**Automated peptide synthesizer, six vessels**

**Who and why**
- Peptide research labs make many short peptides in parallel. They need six heated syntheses running unattended on one bench, with each product collected separately.
- We expect to build 60 machines a year, at a build cost of at most €15,000 each.

**What it must do**
- Run six glass vessels of 10 mL, each on its own recipe, and keep the resin suspended.
- Heat 3 mL from 20 to 80 °C within 20 s, in all six vessels at once.
- Draw on at least 24 amino acids and 7 external solvents or reagents.
- Follow each vessel's drain by UV absorbance.
- Let one hand open or close a vessel without tools, with at most 30 N.

**Limits**
- Width 950 mm without the exhaust connection.
- Depth 900 mm with handles and rear fittings.
- Height 1,050 mm with everything open.
- Mass at most 115 kg.
- 1,300 W at 230 V.
- Mixing moves the housing by less than 0.2 mm.

**Safety**
- Working gas pressure is up to 0.6 bar. Vessels and bottles never see more than 1 bar, even if a regulator fails.
- A leak of 1.5 L behind the front is caught and reported.
- Opening the doors before the vessels stops heat and motion.
- IEC 61010-1 applies.

**Environment**
- Wet parts meet DMF, piperidine and trifluoroacetic acid. Vapour reaches the rest.

**Must fit**
- 120 mL bottles, 46 mm in diameter, with 24-410 necks
- 50 mL conical collection tubes
- 1/8 inch solvent tubing
- Nitrogen at 6 bar
- The lab's 100 mm exhaust duct
- An IEC C13 mains lead
- RS-232 to the lab computer

## Design

**What six vessels ask for**

Three loads shape the machine: heat in glass that moves, a gas-tight clamp that opens by hand, and more than fifty liquid paths that must rinse clean.

Heating 3 mL of DMF (5.8 J/K) and a 13 g vessel (10.4 J/K) by 60 K takes 970 J. Six channels of 60 V and 3 A draw 1,080 W, so each has 180 W.

| Choice | Taken | Rejected, and why |
|---|---|---|
| Heat | induction into a metal band fired on the glass | aluminium block of 95 g: 6.1 kJ at 180 W takes 34 s |
| Mixing | one carriage, straight stroke | orbital table: a second guided axis |
| Valves | membrane blocks with gas pilots | 56 inert solenoid valves at an assumed €80: €4,500, nearly a third of the cost aim |
| Amino acids | two rows, 14 and 13 bottles | one row: 27 × 52.5 = 1,418 mm wide |
| Cabinet | bent steel sheet | moulds at an assumed €150,000: €500 a machine over five years, before any plastic |

**Heating glass that shakes**

A closed copper turn rides with each vessel. One end surrounds the band and the other surrounds the post of a fixed transformer, so no heater cable flexes. The post is 14 mm thick in a 23 mm hole. That leaves 4.5 mm each side for a 3 mm movement.

The tank carries 133 V × 2π × 200 kHz × 220 nF = 37 A. Its capacitor is therefore bolted to the winding, and the driver card sees only the 3 A feed. If 60% of the power reaches the band, 970 J takes 9 s. That share is an estimate still to be tested.

**Shaking six vessels with one motor**

The vessels stand 71 mm apart on a carriage that runs on two 10 mm rods. An eccentric with 3 mm throw gives a 6 mm stroke. At 400 rpm the acceleration is 0.003 × 41.9² = 5.3 m/s², so about 3.8 kg needs 20 N.

At the crank this is at most 20 N × 3 mm = 0.06 N m. The NEMA 23 stepper gives about 0.18 N m at 1,000 rpm, and its 24:60 belt makes that 0.45 N m.

A small counterweight on the opposite eccentric cancels only a tenth of the force. A full one would need about 1.9 kg at twice the throw.

**A clamp that one hand opens**

Two springs press each upper seat onto the vessel's rim. Each has a rate of 1.83 N/mm and is compressed 15 mm, so the pair gives 55 N. The O-ring's mean radius of 11.6 mm encloses 423 mm². At 0.6 bar, 30 N remain on the ring, and at 0.9 bar 17 N.

A lever lifts the seat 18 mm through a cam and roller. The vessel needs 13 mm of that: 7 to clear the seat's nose with its screw and 6 to leave the lower seat. The heaviest moment comes about 15 degrees up: 74 N × 25 mm ÷ 100 mm = 18.5 N at the hand, plus friction. With the lever down the cam stands 2 mm clear of the roller, so nothing rubs while the carriage shakes.

Six open levers hang 6 × 122 = 730 N on the 6 mm tie bar. Over the middle slots, 18 mm of its height remains: 44,500 N mm ÷ 324 mm³ = 137 MPa, against a yield of at least 240 MPa. The peak at the slots' round ends and the twist from the blocks, which stand in front of the bar, come on top and are still to be worked out.

**Fifty-six valves with few dead legs**

Four blocks hold 14 valves each. They serve 27 amino acids, 8 solvents, 6 vessel tops, 6 outlets, 6 collection tubes, waste, mixing gas and purge. Vacuum lifts a PTFE membrane off its land, and pressure shuts it. The main groove winds through the solvent, amino acid and vessel seats and ends at the waste valve, so a rinse sweeps it. The vessel tops have a groove of their own, which ends blind at its last valve.

The bottles lean 30 degrees, so the last liquid gathers in one corner, at the dip tube.

**Gas that cannot burst the glass**

A 0.7 mm restrictor limits the feed to an estimated 28 L/min at 6 bar. Relief valves on the bottle and mixing regulators each pass 60 L/min at 0.9 bar, so either copes with the whole feed.

**Wet in front, electrics behind**

A bulkhead carries the valve blocks and a partition 293.5 mm behind it carries the supplies and boards. A welded duct leads the rear liquid lines through the electrical bay. Under the valve blocks, a tray falls 2 degrees to a leak sensor. A channel welded to the bulkhead drains into it from the right. Front spills run into a drawer.

The sheet is 1.5 mm. At 2 mm the cabinet would grow from about 63 to 84 kg, which takes the machine to between 112 and 122 kg, close to or over the limit.

**Materials and processes at 60 a year**

| Pieces | Material | Process, and what it asks |
|---|---|---|
| Cabinet | DC01 steel | laser, bend or roll, weld, powder coat; 1.5 mm inside radii |
| Levers | 304 stainless | laser; cam window and bush seat milled |
| Uprights, tie and seat bars, ribs, drive plates | 6061-T6 | milled in two set-ups; rounded inside corners |
| Crank shaft, eccentrics | 303 stainless | turned; flats milled, eccentric bores reamed off centre |
| Channel plates | PPS-GF40 | milled; three patterns do not repay three moulds |
| Membranes, protective sheets | PTFE | cut from film |
| Vessel seats | PTFE | turned, then milled |
| Coil carriers | phenolic laminate | milled; must not conduct |
| Bottle manifolds | HDPE | routed; gallery closed by a welded strip |
| Bottle collars | polypropylene | turned and threaded |
| Door pulls | 304 stainless | bent from 12 × 6 mm bar; ends rounded |

Bought parts include the vessels, motor, belt, bearings, ferrites, pilot valves, regulators, pump, supplies and tube fittings. Perfluoroelastomer O-rings seal the vessels.

**Lines that move**

Only thin sensor, cut-off and UV lamp leads and the vessels' tubes cross to the carriage. Each outlet tube hangs free below its UV head before it is held. The top tubes have slack for the lifting seats.

**Building and servicing**

1. Press the clinch nuts into the sheets, then weld and coat the chassis.
2. Fit supplies, leak tray, union plate and valve blocks.
3. Build the carriage with its seats, levers and copper turns, close the uprights round it, then add the lever blocks, drive and transformers.
4. Fit the bottle rows, lower the finished module onto the deck, and close the covers.

Valve blocks are screwed from behind and come out through a side door. The rear union plate draws out with its tubes.

**Check against the brief**

| Target | Verdict |
|---|---|
| Six 10 mL vessels; resin suspended | six fitted, each with its own heater and valves, but all shake together; mixing to be tested. Will one shaking speed for all six do for the buyer? |
| 3 mL to 80 °C in 20 s | to be tested; 9 s worked out |
| 24 amino acids, 7 solvents | met: 27 and 8 |
| UV reading per vessel | one head each; to be tested |
| One hand, 30 N | to be tested; 18.5 N plus friction |
| Width 950 mm | met: 820 over the latches |
| Depth 900 mm | met: 764, lever tips to rear unions |
| Height 1,050 mm | met: 927 with levers up |
| 115 kg | to be weighed; estimates run from 91 to 101 kg |
| 1,300 W at 230 V | to be tested; (1,080 + 108) ÷ 0.92 = 1,290 W, with almost no margin |
| Housing under 0.2 mm | missed on paper: 3.4 kg × 6 mm ÷ 91 kg = 0.22 mm from end to end if it stood free. The counterweight must cancel at least a third of the force, which leaves 2.5 kg × 6 mm ÷ 91 kg = 0.16 mm. But the carriage shakes near the front and high up, so the cabinet also turns and its front moves further. The counterweight's mass with this turning, and its room, have to be worked out, and the result tested on the rubber feet, whose spring can enlarge the movement |
| At most 1 bar | to be tested; relief at 0.9 bar, seats lift at 1.3 |
| 1.5 L leak | missed in part, above the deck; the rest is to be tested, with its sensor: the tray holds 512 × 268 × 14.3 mm = 2.0 L. The tubes of the right-hand bottles run up to 180 mm beyond its edge, so the channel reaches 195 mm beyond it, below the regulators and in front of the pump. Wash solvent from a leaking top tube can drip on the driver cards, or run over the deck and through its rear slots or off its rear edge onto the electrics: the cards need a cover, and those slots and that edge raised rims |
| Doors stop heat and motion | switches on both upper doors; to be tested |
| IEC 61010-1 | to be tested |
| DMF, piperidine, trifluoroacetic acid | missed in part: DMF attacks the acrylic panes of the doors. They must be toughened glass, which is heavier and takes no holes so near its edges: new places for the door and switch magnets have to be worked out. Strong acid vapour attacks acetal, so the bottle collars and the strip below the vessels are polypropylene, like the bottles; the door pulls are stainless steel. All else is to be tested |
| Bottles, tubes, duct, gas, mains, RS-232 | met by matching fittings; PTFE creeps under load, so the nitrogen union is stainless steel, and is to be tested at 6 bar |
| €15,000 | not costed; sheet steel, valve blocks and the absence of moulds serve it |

Three more weak spots remain:
- The counterweight leaves about 18 N in the cabinet, and one that cancels a third would still leave 13 N.
- At full power the glass limit sensor trips with 3 mL at an estimated 92 °C, so hotter recipes must heat more gently.
- With all six levers open, the springs also pull the carriage up against its rods. This is about 1.5 mm for 182 N on each rod at each outer rib, 70 mm from the uprights, plus some tilt. The lift has slack for it, but it must be measured.

The model that follows still lacks the glass panes, the stronger counterweight, and the card cover and raised rims above the deck. All of these hold up its release, and so does the question about shaking speed: a no would change the carriage and its drive.

design.py (build123d, millimetres) builds the pieces and their assembly, and ends with product, the parts list, where each made piece names the folder of its shop programs. Its other words: bodies: what moves as one, the first standing still; joins: how the copies of a body hold; joints: a tree, each at 0 in the pose drawn; stops: copies that meet at the end of a range; loops: pins that close a linkage; couples: gears, screws, belts and cables; followers: pushed along until they touch; springs: their two ends; cables: drawn only; order: each copy with the way it comes from, and how far; show: about six seconds of the product at work; yearly: how many are made in a year; spec: the ratings, loads, sizes and flows of such a product; drives: what moves each axis; tools: tool points with their payload. Part 1 of 5:

FILE: design.py
"""Six-vessel peptide synthesizer with induction heating, linear shaker and UV monitors."""

import functools
import math

from build123d import *


# ---------------------------------------------------------------- sheet and threads
T = 1.5  # cabinet sheet, also the inside radius of its bends
BEND = 2 * T  # outside radius
PLATE = 4  # tapped brackets
PITCH = {3: 0.5, 4: 0.7, 5: 0.8, 6: 1, 8: 1.25}  # ISO coarse threads
CLEAR = {3: 3.4, 4: 4.5, 5: 5.5, 6: 6.6}  # ISO 273 clearance holes
CLINCH = {3: (4.2, 6.3, 1.5), 4: (5.4, 7.9, 2)}  # hole, body, height
SUNK = {3: 6.72, 4: 8.96}  # ISO 10642 heads

# ---------------------------------------------------------------- cabinet
HALF, DEPTH, HEIGHT = 406, 646, 846
FOOT = 8
FLOOR = FOOT + T
POST = 36
INNER = HALF - POST  # half the width between the posts
WALL = HALF - T  # inside of the side frames
REAR = DEPTH - T
STEP = 54  # the lower posts stand so far behind the upper ones
TRAY_Z, APRON_Z = 78, 58
RAIL_Z, SHELF_Z = 384, 437
CROSS_Z, LIP_Z = 552, 637
DECK_Z = 613
SEAM_Z = 756
SEAM, SEAM_TAB = 1.2, 12  # open seams beside the upper posts and under the cover; a tab bridges each front panel's, to be welded
BOW, RAIL_BOW, TRAY_BOW = 44, 30, 58  # how far the curved fronts stand out in the middle
BULKHEAD_Y, PARTITION_Y = 200, 495
SILL_Z = 100  # top of the base pan's rear wall
FEET = [(x, y, FOOT) for x in (-386, 386) for y in (75, 625)]
REAR_X, REAR_ZS = 392, (130, 330, 530, 720)  # rear panel screws
COVER_SCREWS = [(x, 776) for x in (-300, 0, 300)]
STUD_X, STUD_YS, KEYHOLE = 389, (120, 520), 12  # the cover slides back under four studs
SLOT_W, SLOT_Z, SLOT_Y = 12, 761, -16  # lever slots
POST_HEADS = [(STEP + 10, 133 + 70 * k) for k in range(4)]  # screws inside the lower posts

HATCH_Y, HATCH_W, HATCH_Z = 323, 296, (60, 742)  # side doors
HATCH_SCREWS = [(HATCH_Y + y, 72) for y in (-108, 108)]
GRIP_Z, GRIP_W, GRIP_H = 706, 100, 22
LATCH_D, LATCH_Z, LATCH_OFF = 19, 681, 105
DUCT_D, DUCT_Y, DUCT_Z = 100, 572, 677  # 100 mm ventilation duct
DUCT_KNEE, DUCT_LEG, DUCT_TURN, HOSE_L = 82, 85, 45, 270

WINDOW_X = 213  # half the opening before the vessels
BAY_X, BAY_Y = 208, 63.2  # walls of the collection bay
PANE_T, DOOR_H = 4, 113
HINGE_R, HINGE_W, PIVOT_D = 11, 26, 5
UPPER_PIVOT, LOWER_PIVOT = (226.5, -12.3, LIP_Z + 1), (195, 52, SHELF_Z + 1)
PANE_SCREWS = [(-4, z) for z in (18.5, 94.5)]  # from the pivot
STOP_W, STOP_H, MAGNET_X, MAGNET_Z = 28, 14, 8, 8
PULL_X, PULL_R, PULL_ARC, PULL_W, PULL_H = 40.5, 30, 110, 6, 12  # the bowed pulls of the doors
LOWER_PANE_H = DOOR_H - 3  # it swings under the service cover
SWITCH_X, SWITCH_Y, SWITCH, SWITCH_HOLES = 60, -17.8, (23, 10, 6), [(-7.5, 0), (7.5, 0)]  # door switches
SWITCH_MAGNET_X = SWITCH_X - 8  # the magnet faces one blade of the reed
SERVICE_COVER, SERVICE_LAP = ((-195, 195), (-27, 31)), (15, 6)  # under the outlet fittings and UV heads
SERVICE_SCREWS = [(x, y) for x in (-188, 188) for y in (-14, 18)]
BUTTON_X, BUTTON_Z, BUTTON_HOLE = 324, 595, 22.3  # IEC 60947-5-1 panel hole
NEEDLE_AT, NEEDLE_D = (357, 697), 10
KEY_AT, KEY_D = (-284, 522), 12

GAUGE_X, GAUGE_PITCH, GAUGE_D = 290, 77, 50
GAUGE_Y, GAUGE_SLOPE, GAUGE_TILT = 66, 79, 29  # foot, length and lean of the sloping face
GAUGE_SCREWS = [(0, s) for s in (-28, 28)]

# ---------------------------------------------------------------- bottle rows: z runs up a bottle from its bottom, y toward the back plate
BOTTLE_D, BOTTLE_PITCH, BOTTLE_TILT = 46, 52.5, 30  # 120 mL
NECK_D, NECK_BORE, NECK_PITCH = 24.3, 21.8, 3.175  # the closure's thread for a 24-410 neck, 8 turns an inch; the neck itself, 23.9 over its crests, is drawn at the same size
ROWS = {"Upper": (14, 72, 268), "Lower": (13, 72, 128)}  # bottles, y and z of their bottoms
ROOF_S, BACK_N, SKIRT_S = 101.5, 36, -30
COLLAR_D, COLLAR_L, COLLAR_FLANGE, COLLAR_RIM = 38, 10.5, 52, 3
MANIFOLD_W, MANIFOLD_T, COLLAR_FLAT = 58, 16, 22  # the flat keeps a collar from turning with its bottle
SEAL_D, SEAL_BORE, SEAL_T, SEAL_SQUEEZE = 26, 18, 1.5, 0.3
POCKET = COLLAR_RIM + 0.1
DIP_N, GAS_N, GAS_HOLE = 4.5, -6.5, 1.5  # dip tube; a gas gallery runs along the row, with a hole into each bottle
GALLERY_W, GALLERY_STRIP = 4, (10, 3)  # a square groove, under a strip that is welded in flush
GAS_FEED, GAS_FEED_Z, GAS_FEED_D = 13, 11, 3  # the row's one gas port lies in its rear face, so far from the last bottle
MANIFOLD_END = 28
RAIL_SCREWS = [(x, s) for x in (-359, 359) for s in (20, 80)]
TUBE_D, PILOT_D = 3.2, 4  # 1/8 inch tube, and pilot tube
FERRULE = (4.8, 2)
VIALS_X, VIAL_D, VIAL_L, VIAL_Y = (-170, -139, -89, -56, -13), 14, 58, 28
RACK_AT, RACK = (152, 52), (266, 40, 22)

COLLECT_Y, COLLECT_PITCH, COLLECT_D = 113, 52, 28.6  # 50 mL conical tubes
COLLECT_NECK, COLLECT_BORE, COLLECT_LEAD, COLLECT_THREAD = 32, 28.8, 4, 12  # each screws into an open cap, against a seal in the bar
COLLECT_CAP, COLLECT_CAP_H, COLLECT_SEAL, COLLECT_BAR = 48, 11, (24, 34), (410, 50, 14)
COLLECT_HOLES, COLLECT_CAP_SCREWS = [(-3, 8.5), (3, -8.5)], [(0, -20), (0, 20)]  # product line and vent; the screws lie outside the seal
COLLECT_XS = [(i - 2.5) * COLLECT_PITCH for i in range(6)]
COLLECT_SCREWS, HANGER_L = [(x, y) for x in (-197, 197) for y in (-12, 12)], 30  # the bar hangs from the deck
COLLECT_TOP = DECK_Z - T - HANGER_L - COLLECT_BAR[2]
COLLECT_Z = COLLECT_TOP + SEAL_SQUEEZE - COLLECT_THREAD
SILL = (352, 12, 15)
SILL_SCREWS = [(x, 60) for x in (-130, 130)]  # their heads are pegs in the shelf: the sill lifts out, and the tubes pass upright

# ---------------------------------------------------------------- reactor module: y = 0 through the vessels, z = 0 on top of its base
MODULE_Y, BASE_T = 10, 10
MODULE = Pos(0, MODULE_Y, DECK_Z + BASE_T)
STATION = 71
STATIONS = [(i - 2.5) * STATION for i in range(6)]
BASE_X, BASE_Y, BASE_NOTCH = 285, (-8, 58), (198, 14)
BASE_BOLTS = [(x, y) for x in (-272, 272) for y in (0, 48)]
UPRIGHT_X, UPRIGHT_T = 212.5, 10
OUTSIDE = UPRIGHT_X + UPRIGHT_T
UPRIGHT_BOLTS = (4, 28)
ROD_D, ROD_Y, ROD_ZS = 10, 44, (18, 120)
CAP_L, CAP_GAP, CAP_SCREW, CAP_HEAD = 28, 0.3, 9, 3.2
PIVOT_Z, AXLE_D = 190, 8
TIE_Y, TIE_Z, TIE_X, TIE_SLOT = (10, 16), (180, 220), 234, (7, 202)
TIE_SCREWS, POST_SCREWS = [(228, 194), (228, 209)], [(22, 163), (22, 172)]
BLOCK_W, BLOCK_TOP, BLOCK_SLOT, BLOCK_SCREWS = 29, 212, 12.4, [(x, 198) for x in (-10, 10)]
LEVER_T, LEVER_HUB, LEVER_DROP, LEVER_REACH, LEVER_W, GRIP_FROM = 4, 10, 37, 114, 12, 18
LEVER_STOP, LEVER_BUSH = 11, (12, 12)  # its two shoulders meet the roof of the block
LEVER_SWING, LIFT = 90, 18
PIN_D, PIN_SEAT, PIN_Z, ROLLER = 4, 3.98, 150, (4.06, 6, 12)
CAM_THROW, CAM_PAST, CAM_PLAY = 35.1, 5, 0.4  # the cam passes its crest 5 degrees before the lever stands upright
SEAT_DROP, CAM_RELIEF = 1.5, 2  # with no vessel the seat falls onto its bar; the closed cam lies lower still, and never touches the roller
CAM_OVERRUN, CAM_WIDTH, HEEL_WAY = 2.5, 14, 2.5
BALL_D, BALL_DIP = 2.5, 0.5

RIB_XS, RIB_T, BUSH_D, BUSH_L = (-2 * STATION, 0, 2 * STATION), 8, 19, 29
BUSH_SEAT = 19.05  # the bushes are bonded in while the rods hold them in line
BAR_X, BAR_W, BAR_SCREWS = 198, 36, (-12, 10)
UPPER_BAR, LOWER_BAR, RIB_Z = (120, 132), (20, 34), (9, 149)
TROUGH_Z = 31
STRIP_T, STRIP_SCREWS = 3, [(side * x, 26) for x in (STATION, 192) for side in (-1, 1)]  # the dark strip before the lower seat bar
BACK_Y, BACK_Z, BACK_X, BACK_SCREWS = (20, 26), (66, 110), 208, (78, 100)
SIGHT_Z, SIGHT_TILT, SIGHT_W = 64, 30, 6.5  # the pyrometers look down on the upper edge of the heating band, at the level of 3 mL
PYRO_D, PYRO_L, PYRO_SEAT, PYRO_BOX = 8.2, 13, 16, ((-8.5, 20), (-6, 15), 18)
PYRO_EYES = (-2.5, 6.8)  # the pyrometer, and beside it the limit sensor
PYRO_HOLES = [(16, -1), (16, 8)]
VESSEL_D, VESSEL_L, VESSEL_Z = 22, 64, 38  # 10 mL
MOUTH_Z = VESSEL_Z + VESSEL_L
SEAT_D, SEAT_FLATS, FLATS_FROM, SEAT_TOP, PORT_Z = 27.5, 25, 5, UPPER_BAR[1] + SEAT_DROP, 118
NOSE_D, NOSE_L, NOSE_LAND = 21, 5, 1  # the O-ring lies on the vessel's rim, and nothing grips in its mouth
GLAND_D, GLAND_Z = 25.4, (0.25, 1.75)  # its outer wall keeps the O-ring's middle between r 11.5 and 11.7, on a rim from 10.8 to 12.2
SPRAY_D, SPRAY_HOLES, SPRAY_DIP = 1.2, 6, 35  # jets leave the nose's cone so far below the level, and meet the glass 4 under its rim
CUP_D, CUP_TOP, CUP_THREAD, CUP_FLATS = 16, 44, 12, (14, 8)
STEM_BORE, STEM_LIP, STEM_GROOVE = 4.3, (5.6, 1.2), (6.7, 2)  # the lip keeps the O-ring when the vessel is drawn
GAS_PORT, OUTLET_PORT = 8.5, 12  # depths of the M6 flat-bottom ports
PLATE_W, PLATE_T, EAR_X = 40, 4, (6.5, 10)
# a pair presses each vessel with 55 N, and an open lever with 122 N; 0.6 bar leaves 30 N on the O-ring, 0.9 bar 17 N, and the seat lifts at 1.3 bar
SPRING_OFF, SPRING_D, SPRING_WIRE, SPRING_COILS, SPRING_FREE, GUIDE_L = 13, 13.5, 1.3, 7.5, 49.5, 40
GUIDE_BUSH = (8.06, 10, 15)  # long enough that the cam cannot cock the seat plate
SPRING_AT = [(SPRING_OFF, -SPRING_OFF), (-SPRING_OFF, SPRING_OFF)]
SPRING_L = UPPER_BAR[1] + GUIDE_L - SEAT_TOP - PLATE_T
FLAG_AT, FLAG_FINGER = (12, 11.5), 2  # its finger stands before the sensor only while the seat rests on a vessel
SENSOR_Y, SENSOR_Z, SENSOR_X, SENSOR_CAP = 38, (154, 177), 17, 30

CARRIER_W, CARRIER_Y, CARRIER_Z, CARRIER_SCREW = 60, (-27, 110), (57, 66), 26
CORE_Y, COIL_T, COIL_W, COIL_GAP, COIL_BORES = 87, 4, 5, 3, (36, 26)  # at 200 kHz about 60% of the power reaches the band
COIL_PLAY, CUT_OFF_Y, CUT_OFF_WINDOW = 0.3, 33, (22.5, 60)
COIL_TOP = CARRIER_Z[0] + COIL_PLAY + COIL_T
COIL_NECK, COOLER_X, COOLER_R = 36, (11, 18), 3.2  # the wide neck spreads the turn's heat to two feet of the back plate
PAD_T, PAD_SQUEEZE = 0.6, 0.1  # insulating pads under those feet: together they pass 0.6 W/K
CARD_PLATE_Y, CARD_PLATE_Z, CARD_PLATE_SCREWS = (64, 128), (36, 44), (72, 80)
TANK, TANK_Y, TANK_MOUNTS = (44, 32, 30), 82, [(-26, 0), (26, 0)]  # the tank capacitor hangs under its transformer
TANK_POLES, TANK_POLE_Z, TANK_WINDOW = (-10, 10), 22, ((-14, 14), (96, 115))  # both ends of the winding pass the card plate in one window
CLAMP_X, CLAMP_Z, BRIDGE_Z = 215, (79, 87), 131
CARD, CARD_HOLES, BOARD_T = (62, 72), [(x, 4) for x in (-25, 25)], 2
FAN_X, FAN_AT, FAN_PITCH, FAN_SCREWS, FAN_JOG = 234.5, (126, 67), 32, (86.5, 93), 101
UV_Z, UV_HALF, UV_SCREW, UV_BAR_T, UV_EAR = -32, (26, 24, 8), 9, 3, 28  # the heads shake with the vessels
UV_BAR_SCREWS = [(x + u, -5) for x in (-STATION, STATION) for u in (-7, 7)]

CRANK_X, CRANK_Z, CRANK_D, THROW = 272, 74, 10, 3
MOTOR_PLATE_Y, GUIDE_PLATE_Y = (54, 62), (14, 24)
MOTOR_PLATE_SCREWS = (53, 144)
MOTOR_HOLES, MOTOR_PILOT = 47.14, 38.1  # NEMA 23
BELT_SET = 0.5  # the motor slides so far each way to tension the belt
BELT_PITCH, BELT_TEETH, BELT_W, BELT_Y, TEETH = 5, 82, 10, 76, (24, 60)  # T5
PILLARS = [(CRANK_X + x, 107) for x in (-20, 20)]
MAIN_SEAT, BIG_END_SEAT = 21.98, 31.98  # N7 seats of the 6900 and 6804 bearings
BIG_END_JOURNAL = 20.01  # k5
LINK_T, LINK_YS = 7, (34, 4)
CARRIAGE_PIN, WEIGHT_PIN = (182, 88), (320, CRANK_Z - THROW)
RAIL_AT, RAIL_L, RAIL_HOLES, BLOCKS = (290, 123), 92, (-37.5, -12.5, 12.5, 37.5), (-19, 19)
BLOCK_HOLES = [(x, z) for x in (-7.5, 7.5) for z in (-10, 10)]  # miniature 12 carriage
WEIGHT_Y, WEIGHT_HEAD = (-7, 1), 3  # it has a tenth of the carriage's mass; the 18 N that remain at 400 rpm would move the free cabinet by 0.22 from end to end
HOME_R, HOME_L, HOME_GAP, HOME_PITCH = 31, 25, 0.5, 0.5  # M5 x 0.5, IEC 60947-5-2
PITCH_R = [n * BELT_PITCH / (2 * math.pi) for n in TEETH]


def belt_centres():
    """The distance at which the belt lies taut on both pulleys."""
    c, (r1, r2) = 100, PITCH_R
    for _ in range(20):
        a = math.asin((r1 - r2) / c)
        c = (BELT_PITCH * BELT_TEETH - r1 * (math.pi + 2 * a) - r2 * (math.pi - 2 * a)) / (2 * math.cos(a))
    return c, a


BELT_C, BELT_LEAN = belt_centres()
MOTOR_Z = CRANK_Z + BELT_C
MOTOR_SCREWS = [(CRANK_X + i * MOTOR_HOLES / 2, MOTOR_Z + k * MOTOR_HOLES / 2) for i in (-1, 1) for k in (-1, 1)]
LINKS = [((CRANK_X, CRANK_Z + THROW), CARRIAGE_PIN), ((CRANK_X, CRANK_Z - THROW), WEIGHT_PIN)]

# ---------------------------------------------------------------- fluidics and electrics behind the bulkhead
VALVE_PLATE, BACKING_L, FILM, MEMBRANE = (170, 70), 200, 0.5, 0.25  # 0.7 bar of vacuum lifts the membrane 0.3
BACKING_T, CHANNEL_T, PNEUMATIC_T = 10, 10, 10
PORT_FLOOR = BACKING_T + FILM + CHANNEL_T
STACK_T = BACKING_T + CHANNEL_T + PNEUMATIC_T + FILM + MEMBRANE
VALVE_XS, VALVE_Y, PORT_Y, COMMON_X, COMMON_RISER = [20 * i for i in range(-3, 4)], 10, 27, 77, 68
VALVES = [(x, k * VALVE_Y) for k in (1, -1) for x in VALVE_XS]
PORTS = [(x, k * PORT_Y) for k in (1, -1) for x in VALVE_XS]
COMMONS = [(k * COMMON_X, 0) for k in (-1, 1)]
STACK_SCREWS = [(x, y) for x in (-70, -30, 30, 70) for y in (-19, 19)]
STACK_MOUNTS, STACK_WASHER = [(-92.5, 0), (92.5, 0)], (4.3, 9, 1)  # a block comes off from behind, through a side door
DOME_R, DOME_H, GROOVE, LAND = 10, 1, 2, 1.9
SEATS = [(x, side * (-1) ** k * (VALVE_Y - LAND)) for k, x in enumerate(VALVE_XS) for side in (-1, 1)]  # the gallery winds through them in this order
GALLERY_IN, GALLERY_OUT = [(-COMMON_RISER, 0.5), (-COMMON_RISER, SEATS[0][1])], [(COMMON_RISER, SEATS[-1][1]), (COMMON_RISER, -0.5)]
VALVE_BLOCKS = [(0, 340), (0, 200), (-240, 130), (0, 490)]  # upper row, lower row, solvents and vessel tops, vessels
WALL_UNITS = {"Vent valve": [(-300, 215)], "Wash valve": [(-190, 215)], "Loop valve": [(-170, 470)],
              "Bottle valve": [(290, 350), (160, 350), (-160, 350), (-290, 350)],  # upper row, lower row, solvents, acid
              "Pressure sensor": [(135, 114)], "Fluid sensor": [(-130, 525), (130, 470)]}  # metering loop, waste line
UNIT_BASE, UNIT_PORT, CHECK_L = (34, 26, 18), 12, 16
UNIT_FLANGE, UNIT_MOUNTS = (34, 48, 3), [(-11, -19), (11, 19)]  # like the blocks, the units and regulators are screwed from behind into clinch nuts
LEAK_X, LEAK_L, LEAK_H, LEAK_T, LEAK_FALL = (-354, 160), 270, 20, 1, 2
LEAK_AT, LEAK_LIP = (-115, 14), 20  # the sensor stands at its low edge, where 8 mL make a pool 1 deep
DRIP_AT, DRIP_CHANNEL = (146, 33), (210, 98, 12)  # under the tubes of the right-hand bottles; its low end hangs over the tray's rim
AERIAL_AT, AERIAL_BASE = (-175, 560), (28, 28, 8)  # the interface board's aerial stands on the deck, in sight of the driver cards
PILOT_MOUNTS = [(-75, 0), (75, 0)]
REGULATORS = [(x, 150) for x in (200, 260, 320)]
REGULATOR_BODY, REGULATOR_MOUNTS = (40, 64, 30), [(-14, -25), (14, 25)]
REGULATOR_INLET, REGULATOR_OUTLET = (-REGULATOR_BODY[0] / 2, 0, REGULATOR_BODY[2] / 2), (0, REGULATOR_BODY[1] / 2, REGULATOR_BODY[2] / 2)
PIPE_D, PIPE_PITCH, PIPE_L, ORIFICE_D, ORIFICE_L = 9.7, 0.907, 6, 0.7, 14  # G1/8, ISO 228
UNIT_SCREWS = [(x + u, z - v) for places in WALL_UNITS.values() for x, z in places for u, v in UNIT_MOUNTS]
REGULATOR_SCREWS = [(x + u, z - v) for x, z in REGULATORS for u, v in REGULATOR_MOUNTS]
PUMP_AT, PUMP_MOUNTS = (250, 370), [(x, y) for x in (-50, 50) for y in (-30, 30)]
SUPPLIES, SUPPLY_MOUNTS = [(255, 500), (255, 350)], [(x, y) for x in (-75, 75) for y in (-25, 25)]
LOGIC_SUPPLY, LOGIC_MOUNTS = (290, 200), [(-39, 0), (39, 0)]
DRIVER_AT, DRIVER_MOUNTS = (-240, 550), [(-40, 0), (40, 0)]
STOP_BOARD_AT, STOP_BOARD = (10, 415), (130, 100)
INTERFACE_AT, INTERFACE = (-240, 380), (190, 120)
STANDOFF = 8
CARD_PLUGS = {"power": (-21, 64), "cut-off": (2, 65), "pyrometer": (21, 65), "primary": (0, 15), "aerial": (11.5, 62)}
STOP_PLUGS = {"60 V 1": (-55, 24), "60 V 2": (-55, -2), "24 V": (-55, -28), "interface": (56, 22), "stepper": (56, 4), "fan 1": (56, -12), "fan 2": (56, -26), "button": (10, -42), "key": (26, -42), "door 1": (-45, -42), "door 2": (-34, -42),
              **{f"card {k + 1}": (14 * k - 40, 41) for k in range(6)}}
INTERFACE_PLUGS = {"power": (-87, 26), "pump": (-87, 4), "serial": (-87, -24), "stepper": (87, 26), "home": (87, 8), "vent": (87, -8), "aerial": (-39.5, 20),
                   **{f"valve {k + 1}": (8 * k + 34, 17) for k in range(6)}, **{name: (11 * k + 28, 2) for k, name in enumerate(("loop", "drain", "leak", "waste", "pressure"))},
                   **{f"pilots {k + 1}": (40 * k - 60, -50) for k in range(4)}, **{f"UV {k + 1}": (14 * k - 72, 53) for k in range(6)}, **{f"seat {k + 1}": (12 * k + 14, 53) for k in range(6)}}
UNION_X, UNION_PITCH, UNION_ZS, UNION_D = -192, 36, (51, 75), 10  # two staggered rows, on a plate that draws out at the rear with its tubes
UNION_USES = ["amino acid vent", "solvent vent", "vessel vent", "acid vent", "collection vent", "waste", "nitrogen", "solvent gas", "acid gas", *[f"solvent {k + 1}" for k in range(8)]]
UNIONS = {use: (UNION_X + (k - len(UNION_USES) // 2) * UNION_PITCH / 2, UNION_ZS[k % 2]) for k, use in enumerate(UNION_USES)}
UNION_PLATE, UNION_WINDOW = (174, 97), (158, (34, 87))  # half widths and heights
UNION_SCREWS = [(UNION_X + x, z) for x in (-166, 166) for z in (50, 80)]
CHUTE_W, CHUTE_L, CHUTE_H, CHUTE_Z, CHUTE_FALL = 156, 188, 12, 35, 1  # the plate's foot leads drips from the unions to the leak tray
WET_DUCT_X, WET_DUCT_Z = (-368, -16), 92  # it leads the unions through the electrics' bay, and is seam welded all round
INLET_AT, SERIAL_AT, LEVEL_AT, LEVEL_D = (320, 55), (60, 55), (120, 55), 8  # IEC 60320 C14; D-sub 9; M8 socket for the waste can's level switch
EARTH_STUDS, PANEL_EARTH = [(260, 590), (200, 590)], (200, 125)
GROMMET_D, GROMMET_BORE, FEED_D, FEED_BORE = 30, 24, 8, 5
DECK_GROMMETS = [(x, 250) for x in (-120, 120)] + [(x, 560) for x in (-120, 120)]
PARTITION_GROMMETS = [(-300, 275), (-230, 275), (-120, 270), (-130, 570), (110, 270)]
SERVICE_X, SERVICE_Z, SERVICE = 290, 500, (120, 100)  # openings behind the gauges
FEED_Z = {"Upper": 405, "Lower": 256}  # where the tubes pass the bulkhead
REACH, REACH_WEB = {"Upper": (105, (380, 430)), "Lower": (131, (243, 293))}, 20  # webs and heights of the hand holes behind the bottles' fittings
RETURN_Z, RETURN_X, RETURN_W = 592, 185, 22
DRAWER_PLAY, DRAWER_ROD, DRAWER_GUIDE, DRAWER_ROD_Z = 1.2, (10, 280), (14, 1.5), 44  # the rod keeps the wide drawer from tipping and wedging

X, Y, Z = Vector(1, 0, 0), Vector(0, 1, 0), Vector(0, 0, 1)
SIDES = (-1, 1)
CUT = Mode.SUBTRACT
UP = (Align.CENTER, Align.CENTER, Align.MIN)


# ================================================================ features
def block(x, y, z, mode=Mode.ADD):
    """A box between two values on each axis."""
    with Locations([tuple(sum(pair) / 2 for pair in (x, y, z))]):
        Box(*(abs(b - a) for a, b in (x, y, z)), mode=mode)


def facing(points, way):
    """A place at each point, its z axis along way."""
    across = X if abs(Vector(way).X) < 0.9 else Y
    return [Plane(Vector(p), x_dir=across, z_dir=way).location for p in points]


def boss(points, way, d, length, mode=Mode.ADD):
    with Locations(facing(points, way)):
        Cylinder(d / 2, length, align=UP, mode=mode)


def drill(points, way, d, depth):
    boss(points, way, d, depth, CUT)


def tap(points, way, d, depth):
    """A blind thread, with the tap drill three pitches deeper."""
    drill(points, way, d, depth)
    drill(points, way, d - PITCH[d], depth + 3 * PITCH[d])


def port(points, way, depth):
    """An M6 flat-bottom port for a flangeless fitting."""
    drill(points, way, 6, depth - FERRULE[1])
    drill(points, way, 5, depth)


def countersink(points, way, d, depth):
    drill(points, way, CLEAR[d], depth)
    with Locations(facing(points, way)):
        Cone(SUNK[d] / 2, CLEAR[d] / 2, (SUNK[d] - CLEAR[d]) / 2, align=UP, mode=CUT)


def counterbore(points, way, d, depth, head):
    drill(points, way, CLEAR[d], depth)
    drill(points, way, 2 * d if d < 5 else d + 5, head)


def lead_in(points, way, d, size=0.4):
    with Locations(facing(points, way)):
        Cone(d / 2 + size, d / 2, size, align=UP, mode=CUT)


def outline(*corners):
    """A polygon; a third number rounds that corner."""
    with BuildSketch() as shape:
        Polygon(*[c[:2] for c in corners], align=None)
        for c in corners:
            if len(c) > 2 and c[2]:
                fillet(shape.vertices().sort_by_distance((*c[:2], 0))[0], c[2])
    return shape.sketch


def rounded(u, v, r):
    return outline((u[0], v[0], r), (u[1], v[0], r), (u[1], v[1], r), (u[0], v[1], r))


def slots(ends, width):
    """Round-ended slots, each between two points."""
    with BuildSketch() as shape:
        for a, b in ends:
            with Locations([((a[0] + b[0]) / 2, (a[1] + b[1]) / 2)]):
                SlotCenterToCenter(math.dist(a, b), width, rotation=math.degrees(math.atan2(b[1] - a[1], b[0] - a[0])))
    return shape.sketch


def prism(axis, sketch, start, end, mode=Mode.ADD):
    """Extrudes a sketch along an axis. It is drawn in y, z for "x", in x, z for "y" and in x, y for "z"."""
    plane, way = {"x": (Plane.YZ, X), "y": (Plane.XZ, Y), "z": (Plane.XY, Z)}[axis]
    extrude(Pos(way * start) * (plane * sketch), amount=abs(end - start), dir=way * math.copysign(1, end - start), mode=mode)


def turned(*profile, mode=Mode.ADD):
    """Revolves (radius, z) corners about z."""
    revolve(Plane.XZ * outline(*profile), Axis.Z, mode=mode)


def folded(*line, t=T):
    """The section of a bent sheet: line is one face, the metal lies to its left, and each bend has an inside radius of t."""
    points = [Vector(*p) for p in line]
    ways = [(b - a).normalized() for a, b in zip(points, points[1:])]
    left = [Vector(-w.Y, w.X) for w in ways]
    near, far = [tuple(points[0])[:2]], [tuple(points[0] + left[0] * t)[:2]]
    for p, a, b, m, n in zip(points[1:], ways, ways[1:], left, left[1:]):
        outside = a.cross(b).Z > 0
        near.append((*tuple(p)[:2], 2 * t if outside else t))
        far.append((*tuple(p + (m + n) * (t / (1 + m.dot(n))))[:2], t if outside else 2 * t))
    return outline(*near, tuple(points[-1])[:2], tuple(points[-1] + left[-1] * t)[:2], *far[::-1])


def bow_radius(sag):
    return (INNER**2 + sag**2) / (2 * sag)


def bow_y(x, sag, behind=0):
    """Where a curved front, or a face so far behind it, lies at x; its ends are at y = 0."""
    r = bow_radius(sag)
    return r - sag - math.sqrt((r - behind) ** 2 - x**2)


def on_bow(x, z, sag=BOW, y=0):
    """A place on a curved front, its z axis pointing out."""
    return Pos(x, y + bow_y(x, sag), z) * Rot(0, 0, math.degrees(math.asin(x / bow_radius(sag)))) * Rot(90, 0, 0)


def bow_strip(sag, half=INNER):
    """The section of a rolled strip."""
    r = bow_radius(sag)
    inner = half * (r - T) / r
    with BuildSketch() as shape:
        with BuildLine():
            a = ThreePointArc(*[(x, bow_y(x, sag)) for x in (-half, 0, half)])
            b = ThreePointArc(*[(x, bow_y(x, sag, T)) for x in (-inner, 0, inner)])
            Line(a @ 0, b @ 0)
            Line(a @ 1, b @ 1)
        make_face()
    return shape.sketch


def bow_plate(sag, half, *back):
    """A plate whose front edge lies behind a rolled strip; back lists its other corners on the right, and is mirrored."""
    with BuildSketch() as shape:
        with BuildLine():
            edge = ThreePointArc(*[(x, bow_y(x, sag, T)) for x in (-half, 0, half)])
            Polyline(edge @ 1, *back, *[(-x, y) for x, y in back[::-1]], edge @ 0)
        make_face()
    return shape.sketch


def spread(centres, offsets):
    return [(c[0] + o[0], c[1] + o[1]) for c in centres for o in offsets]


def at_x(x, points):
    return [(x, y, z) for y, z in points]


def at_y(y, points):
    return [(x, y, z) for x, z in points]


def at_z(z, points):
    return [(x, y, z) for x, y in points]


def corner_holes(size):
    return [(i * (size[0] / 2 - 5), k * (size[1] / 2 - 5)) for i in SIDES for k in SIDES]


def row_xs(row):
    count = ROWS[row][0]
    return [(i - (count - 1) / 2) * BOTTLE_PITCH for i in range(count)]


def manifold_screws(row):
    return [(x + BOTTLE_PITCH / 2, n) for x in row_xs(row)[:-1] for n in (-22, 22)]


def dip_ports(row):
    return [(x, DIP_N) for x in row_xs(row)]


def gas_port(row):
    return row_xs(row)[-1] - GAS_FEED, MANIFOLD_W / 2, GAS_FEED_Z


def sight(r):
    """The height of a pyrometer's line of sight, so far from its vessel's axis."""
    return SIGHT_Z + (r - VESSEL_D / 2) * math.tan(math.radians(SIGHT_TILT))


# ================================================================ chassis: welded, then powder coated
def make_base_pan():
    flat = WALL - BEND
    with BuildPart() as pan:
        block((-flat, flat), (STEP + T, REAR - T), (FOOT, FLOOR))
        prism("y", folded((-WALL, 35), (-WALL, FOOT), (WALL, FOOT), (WALL, 35)), STEP + 2 * BEND, REAR - 2 * BEND)
        prism("x", folded((600, FOOT), (DEPTH, FOOT), (DEPTH, SILL_Z)), -379, 379)
        prism("y", rounded((UNION_X - UNION_WINDOW[0], UNION_X + UNION_WINDOW[0]), UNION_WINDOW[1], 2), REAR, DEPTH, CUT)
        drill(at_y(DEPTH, UNION_SCREWS), -Y, CLINCH[4][0], T)
        drill(at_y(DEPTH, [LEVEL_AT]), -Y, LEVEL_D + 0.2, T)
        prism("y", Pos(INLET_AT) * rounded((-13.75, 13.75), (-23.75, 23.75), 1), REAR, DEPTH, CUT)
        prism("y", Pos(SERIAL_AT) * rounded((-9, 9), (-5.5, 5.5), 2), REAR, DEPTH, CUT)
        drill(at_y(DEPTH, spread([INLET_AT], [(-20, 0), (20, 0)])), -Y, CLINCH[3][0], T)
        drill(at_y(DEPTH, spread([SERIAL_AT], [(-12.5, 0), (12.5, 0)])), -Y, CLEAR[3], T)
        drill(at_z(FOOT, spread([PUMP_AT], PUMP_MOUNTS)), Z, CLEAR[4], T)
        drill(at_z(FOOT, EARTH_STUDS), Z, CLINCH[4][0], T)
    return pan.part


def side_frame():
    top, rear, low = SEAM_Z - BEND, REAR - BEND, STEP + BEND
    with BuildPart() as frame:
        prism("x", outline((low, FOOT), (rear, FOOT), (rear, top), (BEND, top), (BEND, CROSS_Z), (low, CROSS_Z)), WALL, HALF)
        prism("z", folded((INNER, 0), (HALF, 0), (HALF, 10)), CROSS_Z, top)  # upper post
        block((INNER, HALF - BEND), (0, T), (top, SEAM_Z))
        prism("z", folded((INNER, STEP), (HALF, STEP), (HALF, STEP + 10)), FOOT, CROSS_Z - T)  # lower post
        prism("x", slots([((STEP, CROSS_Z - T / 2), (low + 1, CROSS_Z - T / 2))], T), WALL, HALF, CUT)  # bend relief
        prism("z", folded((HALF, REAR - 10), (HALF, REAR), (HALF - 25, REAR)), FOOT, top)
        prism("y", folded((HALF, top - 10), (HALF, SEAM_Z), (HALF - 30, SEAM_Z)), BEND, rear)
        prism("x", rounded((HATCH_Y - HATCH_W / 2, HATCH_Y + HATCH_W / 2), HATCH_Z, 2), WALL, HALF, CUT)
        drill([(REAR_X, REAR, z) for z in REAR_ZS], -Y, CLINCH[4][0], T)
        drill([(STUD_X, y, SEAM_Z) for y in STUD_YS], -Z, CLINCH[4][0], T)
    return frame.part


def make_right_frame():
    return side_frame()


def make_left_frame():
    with BuildPart() as frame:
        add(side_frame())
        mirror(about=Plane.YZ, mode=Mode.REPLACE)
        drill([(-HALF, DUCT_Y, DUCT_Z)], X, DUCT_D - 6, T)
    return frame.part


def make_door_frame():
    front, back = HATCH_Y - HATCH_W / 2, HATCH_Y + HATCH_W / 2
    with BuildPart() as ring:
        prism("x", rounded((front - 20, PARTITION_Y + 23), (HATCH_Z[0] - 20, HATCH_Z[1] + 8), 3), 0, T)
        prism("x", rounded((front + 12, back - 12), (HATCH_Z[0] + 25, HATCH_Z[1] - 14), 6), 0, T, CUT)
        drill(at_x(0, HATCH_SCREWS), X, CLINCH[4][0], T)
    return ring.part


def make_cheek():
    with BuildPart() as cheek:
        block((0, T), (STEP + T, BULKHEAD_Y + 15), (FLOOR, DECK_Z - T))
        drill(at_x(0, POST_HEADS), X, CLINCH[3][0], T)
    return cheek.part


BUTTON_FEED = (BUTTON_X, RETURN_Z)
BULKHEAD_NUTS = spread(VALVE_BLOCKS, STACK_MOUNTS) + REGULATOR_SCREWS + UNIT_SCREWS


def make_bulkhead():
    y = BULKHEAD_Y
    with BuildPart() as wall:
        prism("z", folded((-INNER, y + 15), (-INNER, y), (INNER, y), (INNER, y + 15)), FLOOR, DECK_Z - T)
        drill(at_y(y, BULKHEAD_NUTS), Y, CLINCH[4][0], T)
        drill([(0, y, DRAWER_ROD_Z)], Y, DRAWER_ROD[0] + 1.5, T)
        drill(at_y(y, [BUTTON_FEED]), Y, FEED_D, T)
        for row, (web, heights) in REACH.items():
            near, far, end = web - REACH_WEB / 2, web + REACH_WEB / 2, row_xs(row)[-1] + 15
            for span in ((-end, -far), (-near, near), (far, end)):
                prism("y", rounded(span, heights, 10), y, y + T, CUT)
        prism("y", rounded((LEAK_X[0] - 1, LEAK_X[1] + 1), (0, FLOOR + LEAK_H + 2), 1), y, y + T, CUT)  # way for the leak tray
        prism("y", slots([((-RETURN_X, RETURN_Z), (RETURN_X, RETURN_Z))], RETURN_W), y, y + T, CUT)
        for side in SIDES:
            prism("y", Pos(side * SERVICE_X, SERVICE_Z) * rounded((-SERVICE[0] / 2, SERVICE[0] / 2), (-SERVICE[1] / 2, SERVICE[1] / 2), 8), y, y + T, CUT)
    return wall.part


def make_partition():
    y, x = PARTITION_Y, WALL - T
    with BuildPart() as wall:
        prism("z", folded((-x, y + 20), (-x, y), (x, y), (x, y + 20)), FLOOR + BEND, DECK_Z - T)
        block((BEND - x, x - BEND), (y, y + T), (FLOOR, FLOOR + BEND))
        units = spread(VALVE_BLOCKS, PILOT_MOUNTS) + spread(SUPPLIES, SUPPLY_MOUNTS) + spread([DRIVER_AT], DRIVER_MOUNTS) + spread([LOGIC_SUPPLY], LOGIC_MOUNTS)
        drill(at_y(y, units), Y, CLEAR[4], T)
        drill(at_y(y, spread([STOP_BOARD_AT], corner_holes(STOP_BOARD)) + spread([INTERFACE_AT], corner_holes(INTERFACE))), Y, CLINCH[3][0], T)
        drill(at_y(y, PARTITION_GROMMETS), Y, GROMMET_D, T)
        prism("y", rounded((WET_DUCT_X[0] + 6, WET_DUCT_X[1] - 6), (0, WET_DUCT_Z - 6), 5), y, y + T, CUT)
    return wall.part


def make_wet_duct():
    left, right = WET_DUCT_X
    with BuildPart() as duct:
        prism("y", folded((right, FLOOR), (right, WET_DUCT_Z), (left, WET_DUCT_Z), (left, FLOOR)), PARTITION_Y + T, REAR)
        prism("x", outline((REAR - T, FLOOR), (REAR, FLOOR), (REAR, FLOOR + T)), left, right, CUT)  # clears the base pan's bend
    return duct.part


CHUTE = Pos(UNION_X, DEPTH + T, CHUTE_Z) * Rot(CHUTE_FALL, 0, 0)


def make_union_plate():  # the chute's rear corners are welded tight
    (half, top), w, tip = UNION_PLATE, CHUTE_W, (CHUTE * Pos(0, -CHUTE_L, 0)).position
    with BuildPart() as chute:
        prism("y", folded((-w, CHUTE_H), (-w, 0), (w, 0), (w, CHUTE_H)), -CHUTE_L, -2 * BEND)
    with BuildPart() as plate:
        prism("x", folded((tip.Y, tip.Z), (DEPTH + T, CHUTE_Z), (DEPTH + T, top)), UNION_X - w + BEND, UNION_X + w - BEND)
        add(CHUTE * chute.part)
        prism("y", rounded((UNION_X - half, UNION_X + half), (CHUTE_Z + 2 * BEND, top), 3), DEPTH, DEPTH + T)
        drill(at_y(DEPTH, UNIONS.values()), Y, UNION_D + 0.2, T)
        drill(at_y(DEPTH, UNION_SCREWS), Y, CLEAR[5], T)
    return plate.part


def make_leak_tray():  # its corners are welded tight
    """From its front edge. The rear wall folds over into a leg, on which the floor falls and the rim is level."""
    (left, right), t, bend, fall = LEAK_X, LEAK_T, 2 * LEAK_T, math.radians(LEAK_FALL)
    rear, leg = LEAK_H - LEAK_L * math.tan(fall), LEAK_L + LEAK_LIP - t
    sole = bend - (bend + (leg - bend) * math.sin(fall)) / math.cos(fall)
    with BuildPart() as tray:
        prism("y", folded((left, LEAK_H), (left, 0), (right, 0), (right, LEAK_H), t=t), bend, LEAK_L - bend)
        prism("x", outline((0, LEAK_H), (LEAK_L, rear), (LEAK_L, LEAK_H + 1), (0, LEAK_H + 1)), left, right, CUT)
        prism("x", folded((0, LEAK_H), (0, 0), (LEAK_L, 0), (LEAK_L, rear - t), (leg, rear - t), (leg, sole), t=t), left + bend, right - bend)
    return tray.part


def make_drip_channel():
    length, width, height = DRIP_CHANNEL
    with BuildPart() as channel:
        prism("x", folded((0, height), (0, 0), (width, 0), (width, height)), 0, length)
    return channel.part


def make_drawer_guide():
    d, wall = DRAWER_GUIDE
    with BuildPart() as guide:
        Cylinder(d / 2, PARTITION_Y - BULKHEAD_Y - T, align=UP)
        Cylinder(d / 2 - wall, PARTITION_Y - BULKHEAD_Y - T, align=UP, mode=CUT)
    return guide.part


def make_deck():
    x, z = WALL - T, DECK_Z - T
    with BuildPart() as deck:
        block((BEND - x, x - BEND), (T, REAR - BEND), (z, DECK_Z))
        prism("y", folded((-x, z + 14), (-x, z), (x, z), (x, z + 14)), 2 * BEND, REAR - 2 * BEND)
        prism("z", rounded((-200, 200), (-20, 34), 5), z, DECK_Z, CUT)  # way for the UV heads
        prism("z", rounded((BUTTON_X - 28, BUTTON_X + 28), (-20, 70), 5), z, DECK_Z, CUT)  # way to the stop button
        drill([(u, MODULE_Y + v, z) for u, v in BASE_BOLTS], Z, CLEAR[6] + 1, T)
        drill([(side * LOWER_PIVOT[0], LOWER_PIVOT[1], z) for side in SIDES], Z, 14, T)  # way for the driver
        drill(at_z(z, DECK_GROMMETS), Z, GROMMET_D, T)
        drill(at_z(z, spread([(0, COLLECT_Y)], COLLECT_SCREWS)), Z, CLEAR[4], T)
        prism("z", slots([((u, v), (u, v + 60)) for u in range(-340, -200, 20) for v in (330, 540)], 8), z, DECK_Z, CUT)  # fumes and heat rise to the duct
    return deck.part


def make_tray():
    with BuildPart() as tray:
        prism("z", bow_plate(TRAY_BOW, INNER - 0.5, (INNER, T + 1), (INNER, BULKHEAD_Y - STEP)), -T, 0)
        drill([(x, BULKHEAD_Y - STEP - 40, 0) for x in range(-300, 301, 100)], -Z, 8, T)  # drains to the drawer
    return tray.part


def make_apron():
    with BuildPart() as apron:
        prism("z", bow_strip(TRAY_BOW), APRON_Z, TRAY_Z)
    return apron.part


def make_rail():
    with BuildPart() as rail:
        prism("z", bow_strip(RAIL_BOW), RAIL_Z, SHELF_Z)
    return rail.part


def make_shelf():
    with BuildPart() as shelf:
        prism("z", bow_plate(RAIL_BOW, INNER - 0.5, (INNER, T + 1), (INNER, BULKHEAD_Y - STEP)), -T, 0)
        drill([(side * LOWER_PIVOT[0], LOWER_PIVOT[1] - STEP, 0) for side in SIDES], -Z, PIVOT_D + 0.3, T)
        drill([(x, y - STEP, 0) for x, y in SILL_SCREWS], -Z, 8, T)
    return shelf.part


def make_bay_wall():
    with BuildPart() as wall:
        block((0, T), (BAY_Y, BULKHEAD_Y), (SHELF_Z, DECK_Z - T))
    return wall.part


GAUGE_FACE = Pos(0, GAUGE_Y, SHELF_Z + T * math.sin(math.radians(GAUGE_TILT))) * Rot(90 - GAUGE_TILT, 0, 0) * Pos(0, GAUGE_SLOPE / 2, 0)
GAUGE_WALL_Y = GAUGE_Y + GAUGE_SLOPE * math.sin(math.radians(GAUGE_TILT))
GAUGES = [(side * GAUGE_PITCH / 2, 0) for side in SIDES]


def gauge_mount(side):
    foot, knee = (GAUGE_FACE * Pos(0, -GAUGE_SLOPE / 2, 0)).position, (GAUGE_FACE * Pos(0, GAUGE_SLOPE / 2, 0)).position
    face = Pos(side * GAUGE_X, 0, 0) * GAUGE_FACE
    with BuildPart() as mount:
        prism("x", folded((knee.Y, DECK_Z - T), (knee.Y, knee.Z), (foot.Y, foot.Z)), side * (BAY_X + T), side * INNER)
        inward = -Plane(face).z_dir
        drill([(face * Pos(p)).position for p in GAUGES], inward, GAUGE_D + 8, T)
        drill([(face * Pos(p)).position for p in GAUGE_SCREWS], inward, CLINCH[3][0], T)
        drill(at_y(knee.Y, [KEY_AT if side < 0 else BUTTON_FEED]), Y, KEY_D + 0.2 if side < 0 else FEED_D, T)
    return mount.part


def make_left_gauge_mount():
    return gauge_mount(-1)


def make_right_gauge_mount():
    return gauge_mount(1)


def make_cross_panel():
    with BuildPart() as panel:
        prism("z", bow_strip(BOW, INNER - SEAM), CROSS_Z, LIP_Z)
        with Locations(on_bow(BUTTON_X, BUTTON_Z)):
            Cylinder(BUTTON_HOLE / 2, 4 * T, mode=CUT)
    return panel.part


def make_cross_floor():
    with BuildPart() as floor:
        prism("z", bow_plate(BOW, INNER - 0.5, (WALL - T, T), (WALL, BEND), (WALL, STEP), (INNER, STEP), (INNER, BAY_Y)), 0, T)
        drill([(side * LOWER_PIVOT[0], LOWER_PIVOT[1], 0) for side in SIDES], Z, PIVOT_D + 0.3, T)
        drill([(side * UPPER_PIVOT[0], UPPER_PIVOT[1], 0) for side in SIDES] + [(u, MODULE_Y + v, 0) for u, v in BASE_BOLTS[::2]], Z, 13, T)  # ways for the driver
        prism("z", slots([((u, MODULE_Y + v), (u, BAY_Y + 10)) for u, v in BASE_BOLTS[1::2]], 13), 0, T, CUT)
        prism("z", rounded(*[(a + lap, b - lap) for (a, b), lap in zip(SERVICE_COVER, SERVICE_LAP)], 6), 0, T, CUT)
        drill(at_z(0, SERVICE_SCREWS), Z, CLINCH[3][0], T)
    return floor.part


SWITCHES = [(side * SWITCH_X, SWITCH_Y) for side in SIDES]


def make_cross_lip():
    with BuildPart() as lip:
        prism("z", bow_plate(BOW, INNER - 14, (INNER - 14, 0), (WINDOW_X, 0), (WINDOW_X - 12, -12)), -T, 0)
        drill([(side * UPPER_PIVOT[0], UPPER_PIVOT[1], 0) for side in SIDES], -Z, PIVOT_D + 0.3, T)
        drill(at_z(0, spread(SWITCHES, SWITCH_HOLES)), -Z, CLINCH[3][0], T)
    return lip.part


def front_panel():
    top, ear = UPPER_PIVOT[2] + DOOR_H + 1 + T, UPPER_PIVOT[0] + 14
    with BuildPart() as panel:
        prism("y", outline((WINDOW_X, DECK_Z), (INNER - 14, DECK_Z), (INNER - 14, LIP_Z), (INNER - SEAM, LIP_Z), (INNER - SEAM, SEAM_Z - SEAM_TAB),
                           (INNER, SEAM_Z - SEAM_TAB), (INNER, SEAM_Z), (ear + T, SEAM_Z), (ear + T, top - BEND), (WINDOW_X, top - BEND)), 0, T)
        prism("x", folded((T, top - 10), (T, top), (UPPER_PIVOT[1] - 9, top)), WINDOW_X, ear)  # ear for the door's pivot
        prism("y", slots([((ear + T / 2, top), (ear + T / 2, top - BEND - 1))], T), 0, T, CUT)  # bend relief
        drill([(*UPPER_PIVOT[:2], top)], -Z, PIVOT_D + 0.3, T)
    return panel.part


def make_right_front_panel():
    with BuildPart() as panel:
        add(front_panel())
        drill(at_y(0, [NEEDLE_AT]), Y, NEEDLE_D + 0.2, T)
    return panel.part


def make_left_front_panel():
    with BuildPart() as panel:
        add(front_panel())
        mirror(about=Plane.YZ, mode=Mode.REPLACE)
    return panel.part


def make_door_stop():
    with BuildPart() as stop:
        prism("x", folded((0, STOP_H), (0, 0), (10, 0)), -STOP_W / 2, STOP_W / 2)
    return stop.part


def make_rail_bracket():
    with BuildPart() as bracket:
        prism("y", rounded((-11, 11), (8, 92), 1), 0, PLATE)
        drill([(0, 0, s) for _, s in RAIL_SCREWS[:2]], Y, 4, PLATE)
    return bracket.part


def make_duct_collar():
    r = DUCT_D / 2 - 0.6
    with BuildPart() as collar:
        Cylinder(r, 35, align=UP)
        Cylinder(r - T, 35, align=UP, mode=CUT)
        block((-0.1, 0.1), (-r - 1, 0), (0, 35), CUT)  # welded seam
    return collar.part

# ================================================================ covers and doors
def make_top_cover():
    x, top = HALF - BEND, HEIGHT - BEND
    with BuildPart() as cover:
        prism("z", bow_plate(BOW, INNER - 0.5, (INNER - 0.5, T + 0.3), (x, T + 0.3), (x, REAR - BEND)), HEIGHT - T, HEIGHT)
        prism("y", folded((HALF, SEAM_Z), (HALF, HEIGHT), (-HALF, HEIGHT), (-HALF, SEAM_Z)), BEND + T, REAR - BEND)
        prism("x", folded((REAR, SEAM_Z), (REAR, HEIGHT), (600, HEIGHT)), -x, x)
        for side in SIDES:  # the skirts wrap round the front corners
            corner = [(side * INNER, 0), (side * HALF, 0), (side * HALF, 10)]
            prism("z", folded(*corner[::side]), SEAM_Z + SEAM, top - T)
            block((side * INNER, side * x), (0, T), (top - T, HEIGHT))
            block((side * WALL, side * HALF), (REAR - BEND, REAR), (SEAM_Z, top))
        prism("z", slots([((u, -60), (u, SLOT_Y - SLOT_W / 2 + 4)) for u in STATIONS], SLOT_W), HEIGHT - T, HEIGHT, CUT)
        drill(at_y(REAR, COVER_SCREWS), -Y, CLINCH[4][0], T)
    return cover.part


def make_cover_front():
    with BuildPart() as front:
        prism("z", bow_strip(BOW), SEAM_Z + SEAM, HEIGHT)
        with Locations([on_bow(x, SLOT_Z + 50) for x in STATIONS]):
            Box(SLOT_W, 100, 4 * T, mode=CUT)
    return front.part


def make_cover_runner():
    w = WALL - STUD_X
    with BuildPart() as runner:
        block((-w, w), (20, REAR - 20), (0, T))
        prism("z", slots([((0, y), (0, y + KEYHOLE)) for y in STUD_YS], PIVOT_D + 0.6), 0, T, CUT)
        drill([(0, y + KEYHOLE, 0) for y in STUD_YS], Z, 11, T)
    return runner.part


def make_rear_panel():
    with BuildPart() as panel:
        prism("y", rounded((BEND - HALF, HALF - BEND), (SILL_Z + 0.5, 790), 3), REAR, DEPTH)
        drill(at_y(REAR, [(side * REAR_X, z) for side in SIDES for z in REAR_ZS] + COVER_SCREWS), Y, CLEAR[5], T)
        drill(at_y(REAR, [PANEL_EARTH]), Y, CLINCH[4][0], T)
        prism("y", slots([((x - 45, z), (x + 45, z)) for x in (-260, -130, 0, 130, 260) for z in (150, 162, 174, 186, 540, 552, 564, 576)], 5), REAR, DEPTH, CUT)
    return panel.part


def make_service_cover():
    with BuildPart() as cover:
        prism("z", rounded(*SERVICE_COVER, 3), -T, 0)
        drill(at_z(0, SERVICE_SCREWS), -Z, CLEAR[3], T)
    return cover.part


def make_side_door():
    w = HATCH_W / 2 - 0.6
    with BuildPart() as door:
        prism("x", rounded((-w, w), (HATCH_Z[0] + 0.6, HATCH_Z[1] - 0.6), 2), -T, 0)
        prism("x", rounded((-GRIP_W / 2, GRIP_W / 2), (GRIP_Z - GRIP_H / 2, GRIP_Z + GRIP_H / 2), 2), -T, 0, CUT)
        drill([(0, side * LATCH_OFF, LATCH_Z) for side in SIDES], -X, LATCH_D + 0.2, T)
        drill([(0, y - HATCH_Y, z) for y, z in HATCH_SCREWS], -X, CLEAR[5], T)
    return door.part


def make_drawer_pan():  # its corners are welded tight
    x, back = INNER - DRAWER_PLAY, BULKHEAD_Y - STEP
    with BuildPart() as pan:
        prism("z", bow_plate(TRAY_BOW, x - BEND, (x - BEND, back - BEND)), 0, T)
        prism("y", folded((-x, APRON_Z - FLOOR - DRAWER_PLAY), (-x, 0), (x, 0), (x, APRON_Z - FLOOR - DRAWER_PLAY)), BEND, back - BEND)
        prism("x", folded((back - 20, 0), (back, 0), (back, APRON_Z - FLOOR - DRAWER_PLAY)), BEND - x, x - BEND)
        drill([(0, back, DRAWER_ROD_Z - FLOOR)], -Y, CLEAR[4], T)
    return pan.part


def make_drawer_rod():
    d, length = DRAWER_ROD
    with BuildPart() as rod:
        Cylinder(d / 2, length, align=UP)
        tap([(0, 0, 0)], Z, 4, 10)
    return rod.part


DRAWER_KNOB_Z = 32


def make_drawer_front():
    with BuildPart() as front:
        prism("z", bow_strip(TRAY_BOW, INNER - DRAWER_PLAY), FLOOR, APRON_Z - 2)
        with Locations(on_bow(0, DRAWER_KNOB_Z, TRAY_BOW)):
            Cylinder(CLEAR[4] / 2, 4 * T, mode=CUT)
    return front.part


def make_drawer_knob():
    with BuildPart() as knob:
        turned((0, 0), (4.5, 0), (4.5, 8), (7, 10.5), (7, 15), (6, 16), (0, 16))
        tap([(0, 0, 0)], Z, 4, 8)
    return knob.part


def make_hinge_post():
    """Stands on its pivot, reaching toward -x; it is turned over for the left doors."""
    r = HINGE_R
    with BuildPart() as post:
        prism("z", outline((r - HINGE_W, -r), (r, -r), (r, r, r - 1), (r - HINGE_W, r)), 0, DOOR_H)
        tap([(0, 0, 0)], Z, 4, 9)
        tap([(0, 0, DOOR_H)], -Z, 4, 9)
        tap(at_y(-r, PANE_SCREWS), Y, 4, 8)
    return post.part


def pane(pivot, height, *magnets):
    """Drawn for the right door, about its pivot."""
    with BuildPart() as glass:
        prism("y", rounded((0.5 - pivot[0], HINGE_R), (0, height), 1), -HINGE_R, -HINGE_R - PANE_T)
        drill(at_y(-HINGE_R, PANE_SCREWS), -Y, CLEAR[4], PANE_T)
        drill([(x - pivot[0], -HINGE_R, MAGNET_Z) for x in magnets], -Y, 6.1, PANE_T)
    return glass.part


def make_upper_pane():
    return pane(UPPER_PIVOT, DOOR_H, MAGNET_X, SWITCH_MAGNET_X)


def make_lower_pane():
    return pane(LOWER_PIVOT, LOWER_PANE_H, MAGNET_X)


def make_door_pull():
    """About the centre of its bow; it is cemented to the pane."""
    with BuildPart() as pull:
        with BuildSketch():
            with BuildLine(mode=Mode.PRIVATE) as bow:
                CenterArc((0, 0), PULL_R, 180 - PULL_ARC / 2, PULL_ARC)
            SlotArc(bow.wire(), PULL_W)
        extrude(amount=PULL_H)
    return pull.part


def make_gauge_plate():
    with BuildPart() as plate:
        prism("z", rounded((-78, 78), (2 - GAUGE_SLOPE / 2, GAUGE_SLOPE / 2 - 1), 2), 0, T)
        drill(at_z(0, GAUGES), Z, GAUGE_D + 0.4, T)
        drill(at_z(0, GAUGE_SCREWS), Z, CLEAR[3], T)
    return plate.part


# ================================================================ bottle rows and collection bay
def bottle_rail(row):
    with BuildPart() as rail:
        prism("x", folded((BACK_N, SKIRT_S), (BACK_N, ROOF_S), (-MANIFOLD_W / 2, ROOF_S)), 1 - INNER, INNER - 1)
        drill([(x, 0, ROOF_S) for x in row_xs(row)], -Z, COLLAR_D + 0.4, T)
        drill(at_z(ROOF_S, manifold_screws(row)), -Z, CLEAR[4], T)
        drill(at_y(BACK_N, RAIL_SCREWS), -Y, CLEAR[5], T)
        drill([(x + BOTTLE_PITCH / 2, BACK_N, SKIRT_S + 5) for x in row_xs(row)[:-1]], -Y, 5, T)  # drip holes
    return rail.part


def bottle_manifold(row):  # HDPE
    xs, (strip, sunk) = row_xs(row), GALLERY_STRIP
    with BuildPart() as bar:
        block((xs[0] - MANIFOLD_END, xs[-1] + MANIFOLD_END), (-MANIFOLD_W / 2, MANIFOLD_W / 2), (0, MANIFOLD_T))
        with BuildSketch() as pockets:
            with Locations([(x, 0) for x in xs]):
                Circle(COLLAR_FLANGE / 2 + 0.1)
            Rectangle(2 * xs[-1], 20)
            with Locations((0, COLLAR_FLAT + 0.1)):
                Rectangle(2 * INNER, 10, align=(Align.CENTER, Align.MIN), mode=CUT)
        prism("z", pockets.sketch, 0, POCKET, CUT)
        drill([(x, 0, POCKET) for x in xs], Z, SEAL_D + 0.2, SEAL_T)
        port(at_z(MANIFOLD_T, dip_ports(row)), -Z, GAS_PORT)
        drill(at_z(0, dip_ports(row)), Z, TUBE_D, MANIFOLD_T)
        block((-INNER, INNER), (GAS_N - strip / 2 - 0.1, GAS_N + strip / 2 + 0.1), (MANIFOLD_T - sunk, MANIFOLD_T), CUT)
        prism("z", slots([((xs[0] - 1, GAS_N), (xs[-1] + 1, GAS_N))], GALLERY_W), MANIFOLD_T - sunk - GALLERY_W, MANIFOLD_T, CUT)
        drill([(x, GAS_N, 0) for x in xs], Z, GAS_HOLE, MANIFOLD_T)
        port([gas_port(row)], -Y, GAS_PORT)
        drill([gas_port(row)], -Y, GAS_FEED_D, MANIFOLD_W / 2 - GAS_N)
        tap(at_z(0, manifold_screws(row)), Z, 4, 10)
    return bar.part


def gallery_strip(row):
    with BuildPart() as strip:
        Box(2 * (row_xs(row)[-1] + MANIFOLD_END), *GALLERY_STRIP)
    return strip.part


def make_upper_gallery_strip():
    return gallery_strip("Upper")


def make_lower_gallery_strip():
    return gallery_strip("Lower")


def make_upper_bottle_rail():
    return bottle_rail("Upper")


def make_lower_bottle_rail():
    return bottle_rail("Lower")


def make_upper_manifold():
    return bottle_manifold("Upper")


def make_lower_manifold():
    return bottle_manifold("Lower")


def make_bottle_seal():
    """The collar keeps it in the manifold, and the bottle's rim squeezes it."""
    with BuildPart() as seal:
        Cylinder(SEAL_D / 2, SEAL_T, align=UP)
        drill([(0, 0, 0)], Z, SEAL_BORE, SEAL_T)
    return seal.part


def make_bottle_collar():
    r = COLLAR_D / 2
    with BuildPart() as collar:
        turned((NECK_D / 2, -COLLAR_L), (r - 1, -COLLAR_L), (r, 1 - COLLAR_L), (r, 0), (COLLAR_FLANGE / 2, 0), (COLLAR_FLANGE / 2, COLLAR_RIM), (NECK_D / 2, COLLAR_RIM))
        block((-r, r), (COLLAR_FLAT, COLLAR_FLANGE), (0, COLLAR_RIM), CUT)
    return collar.part
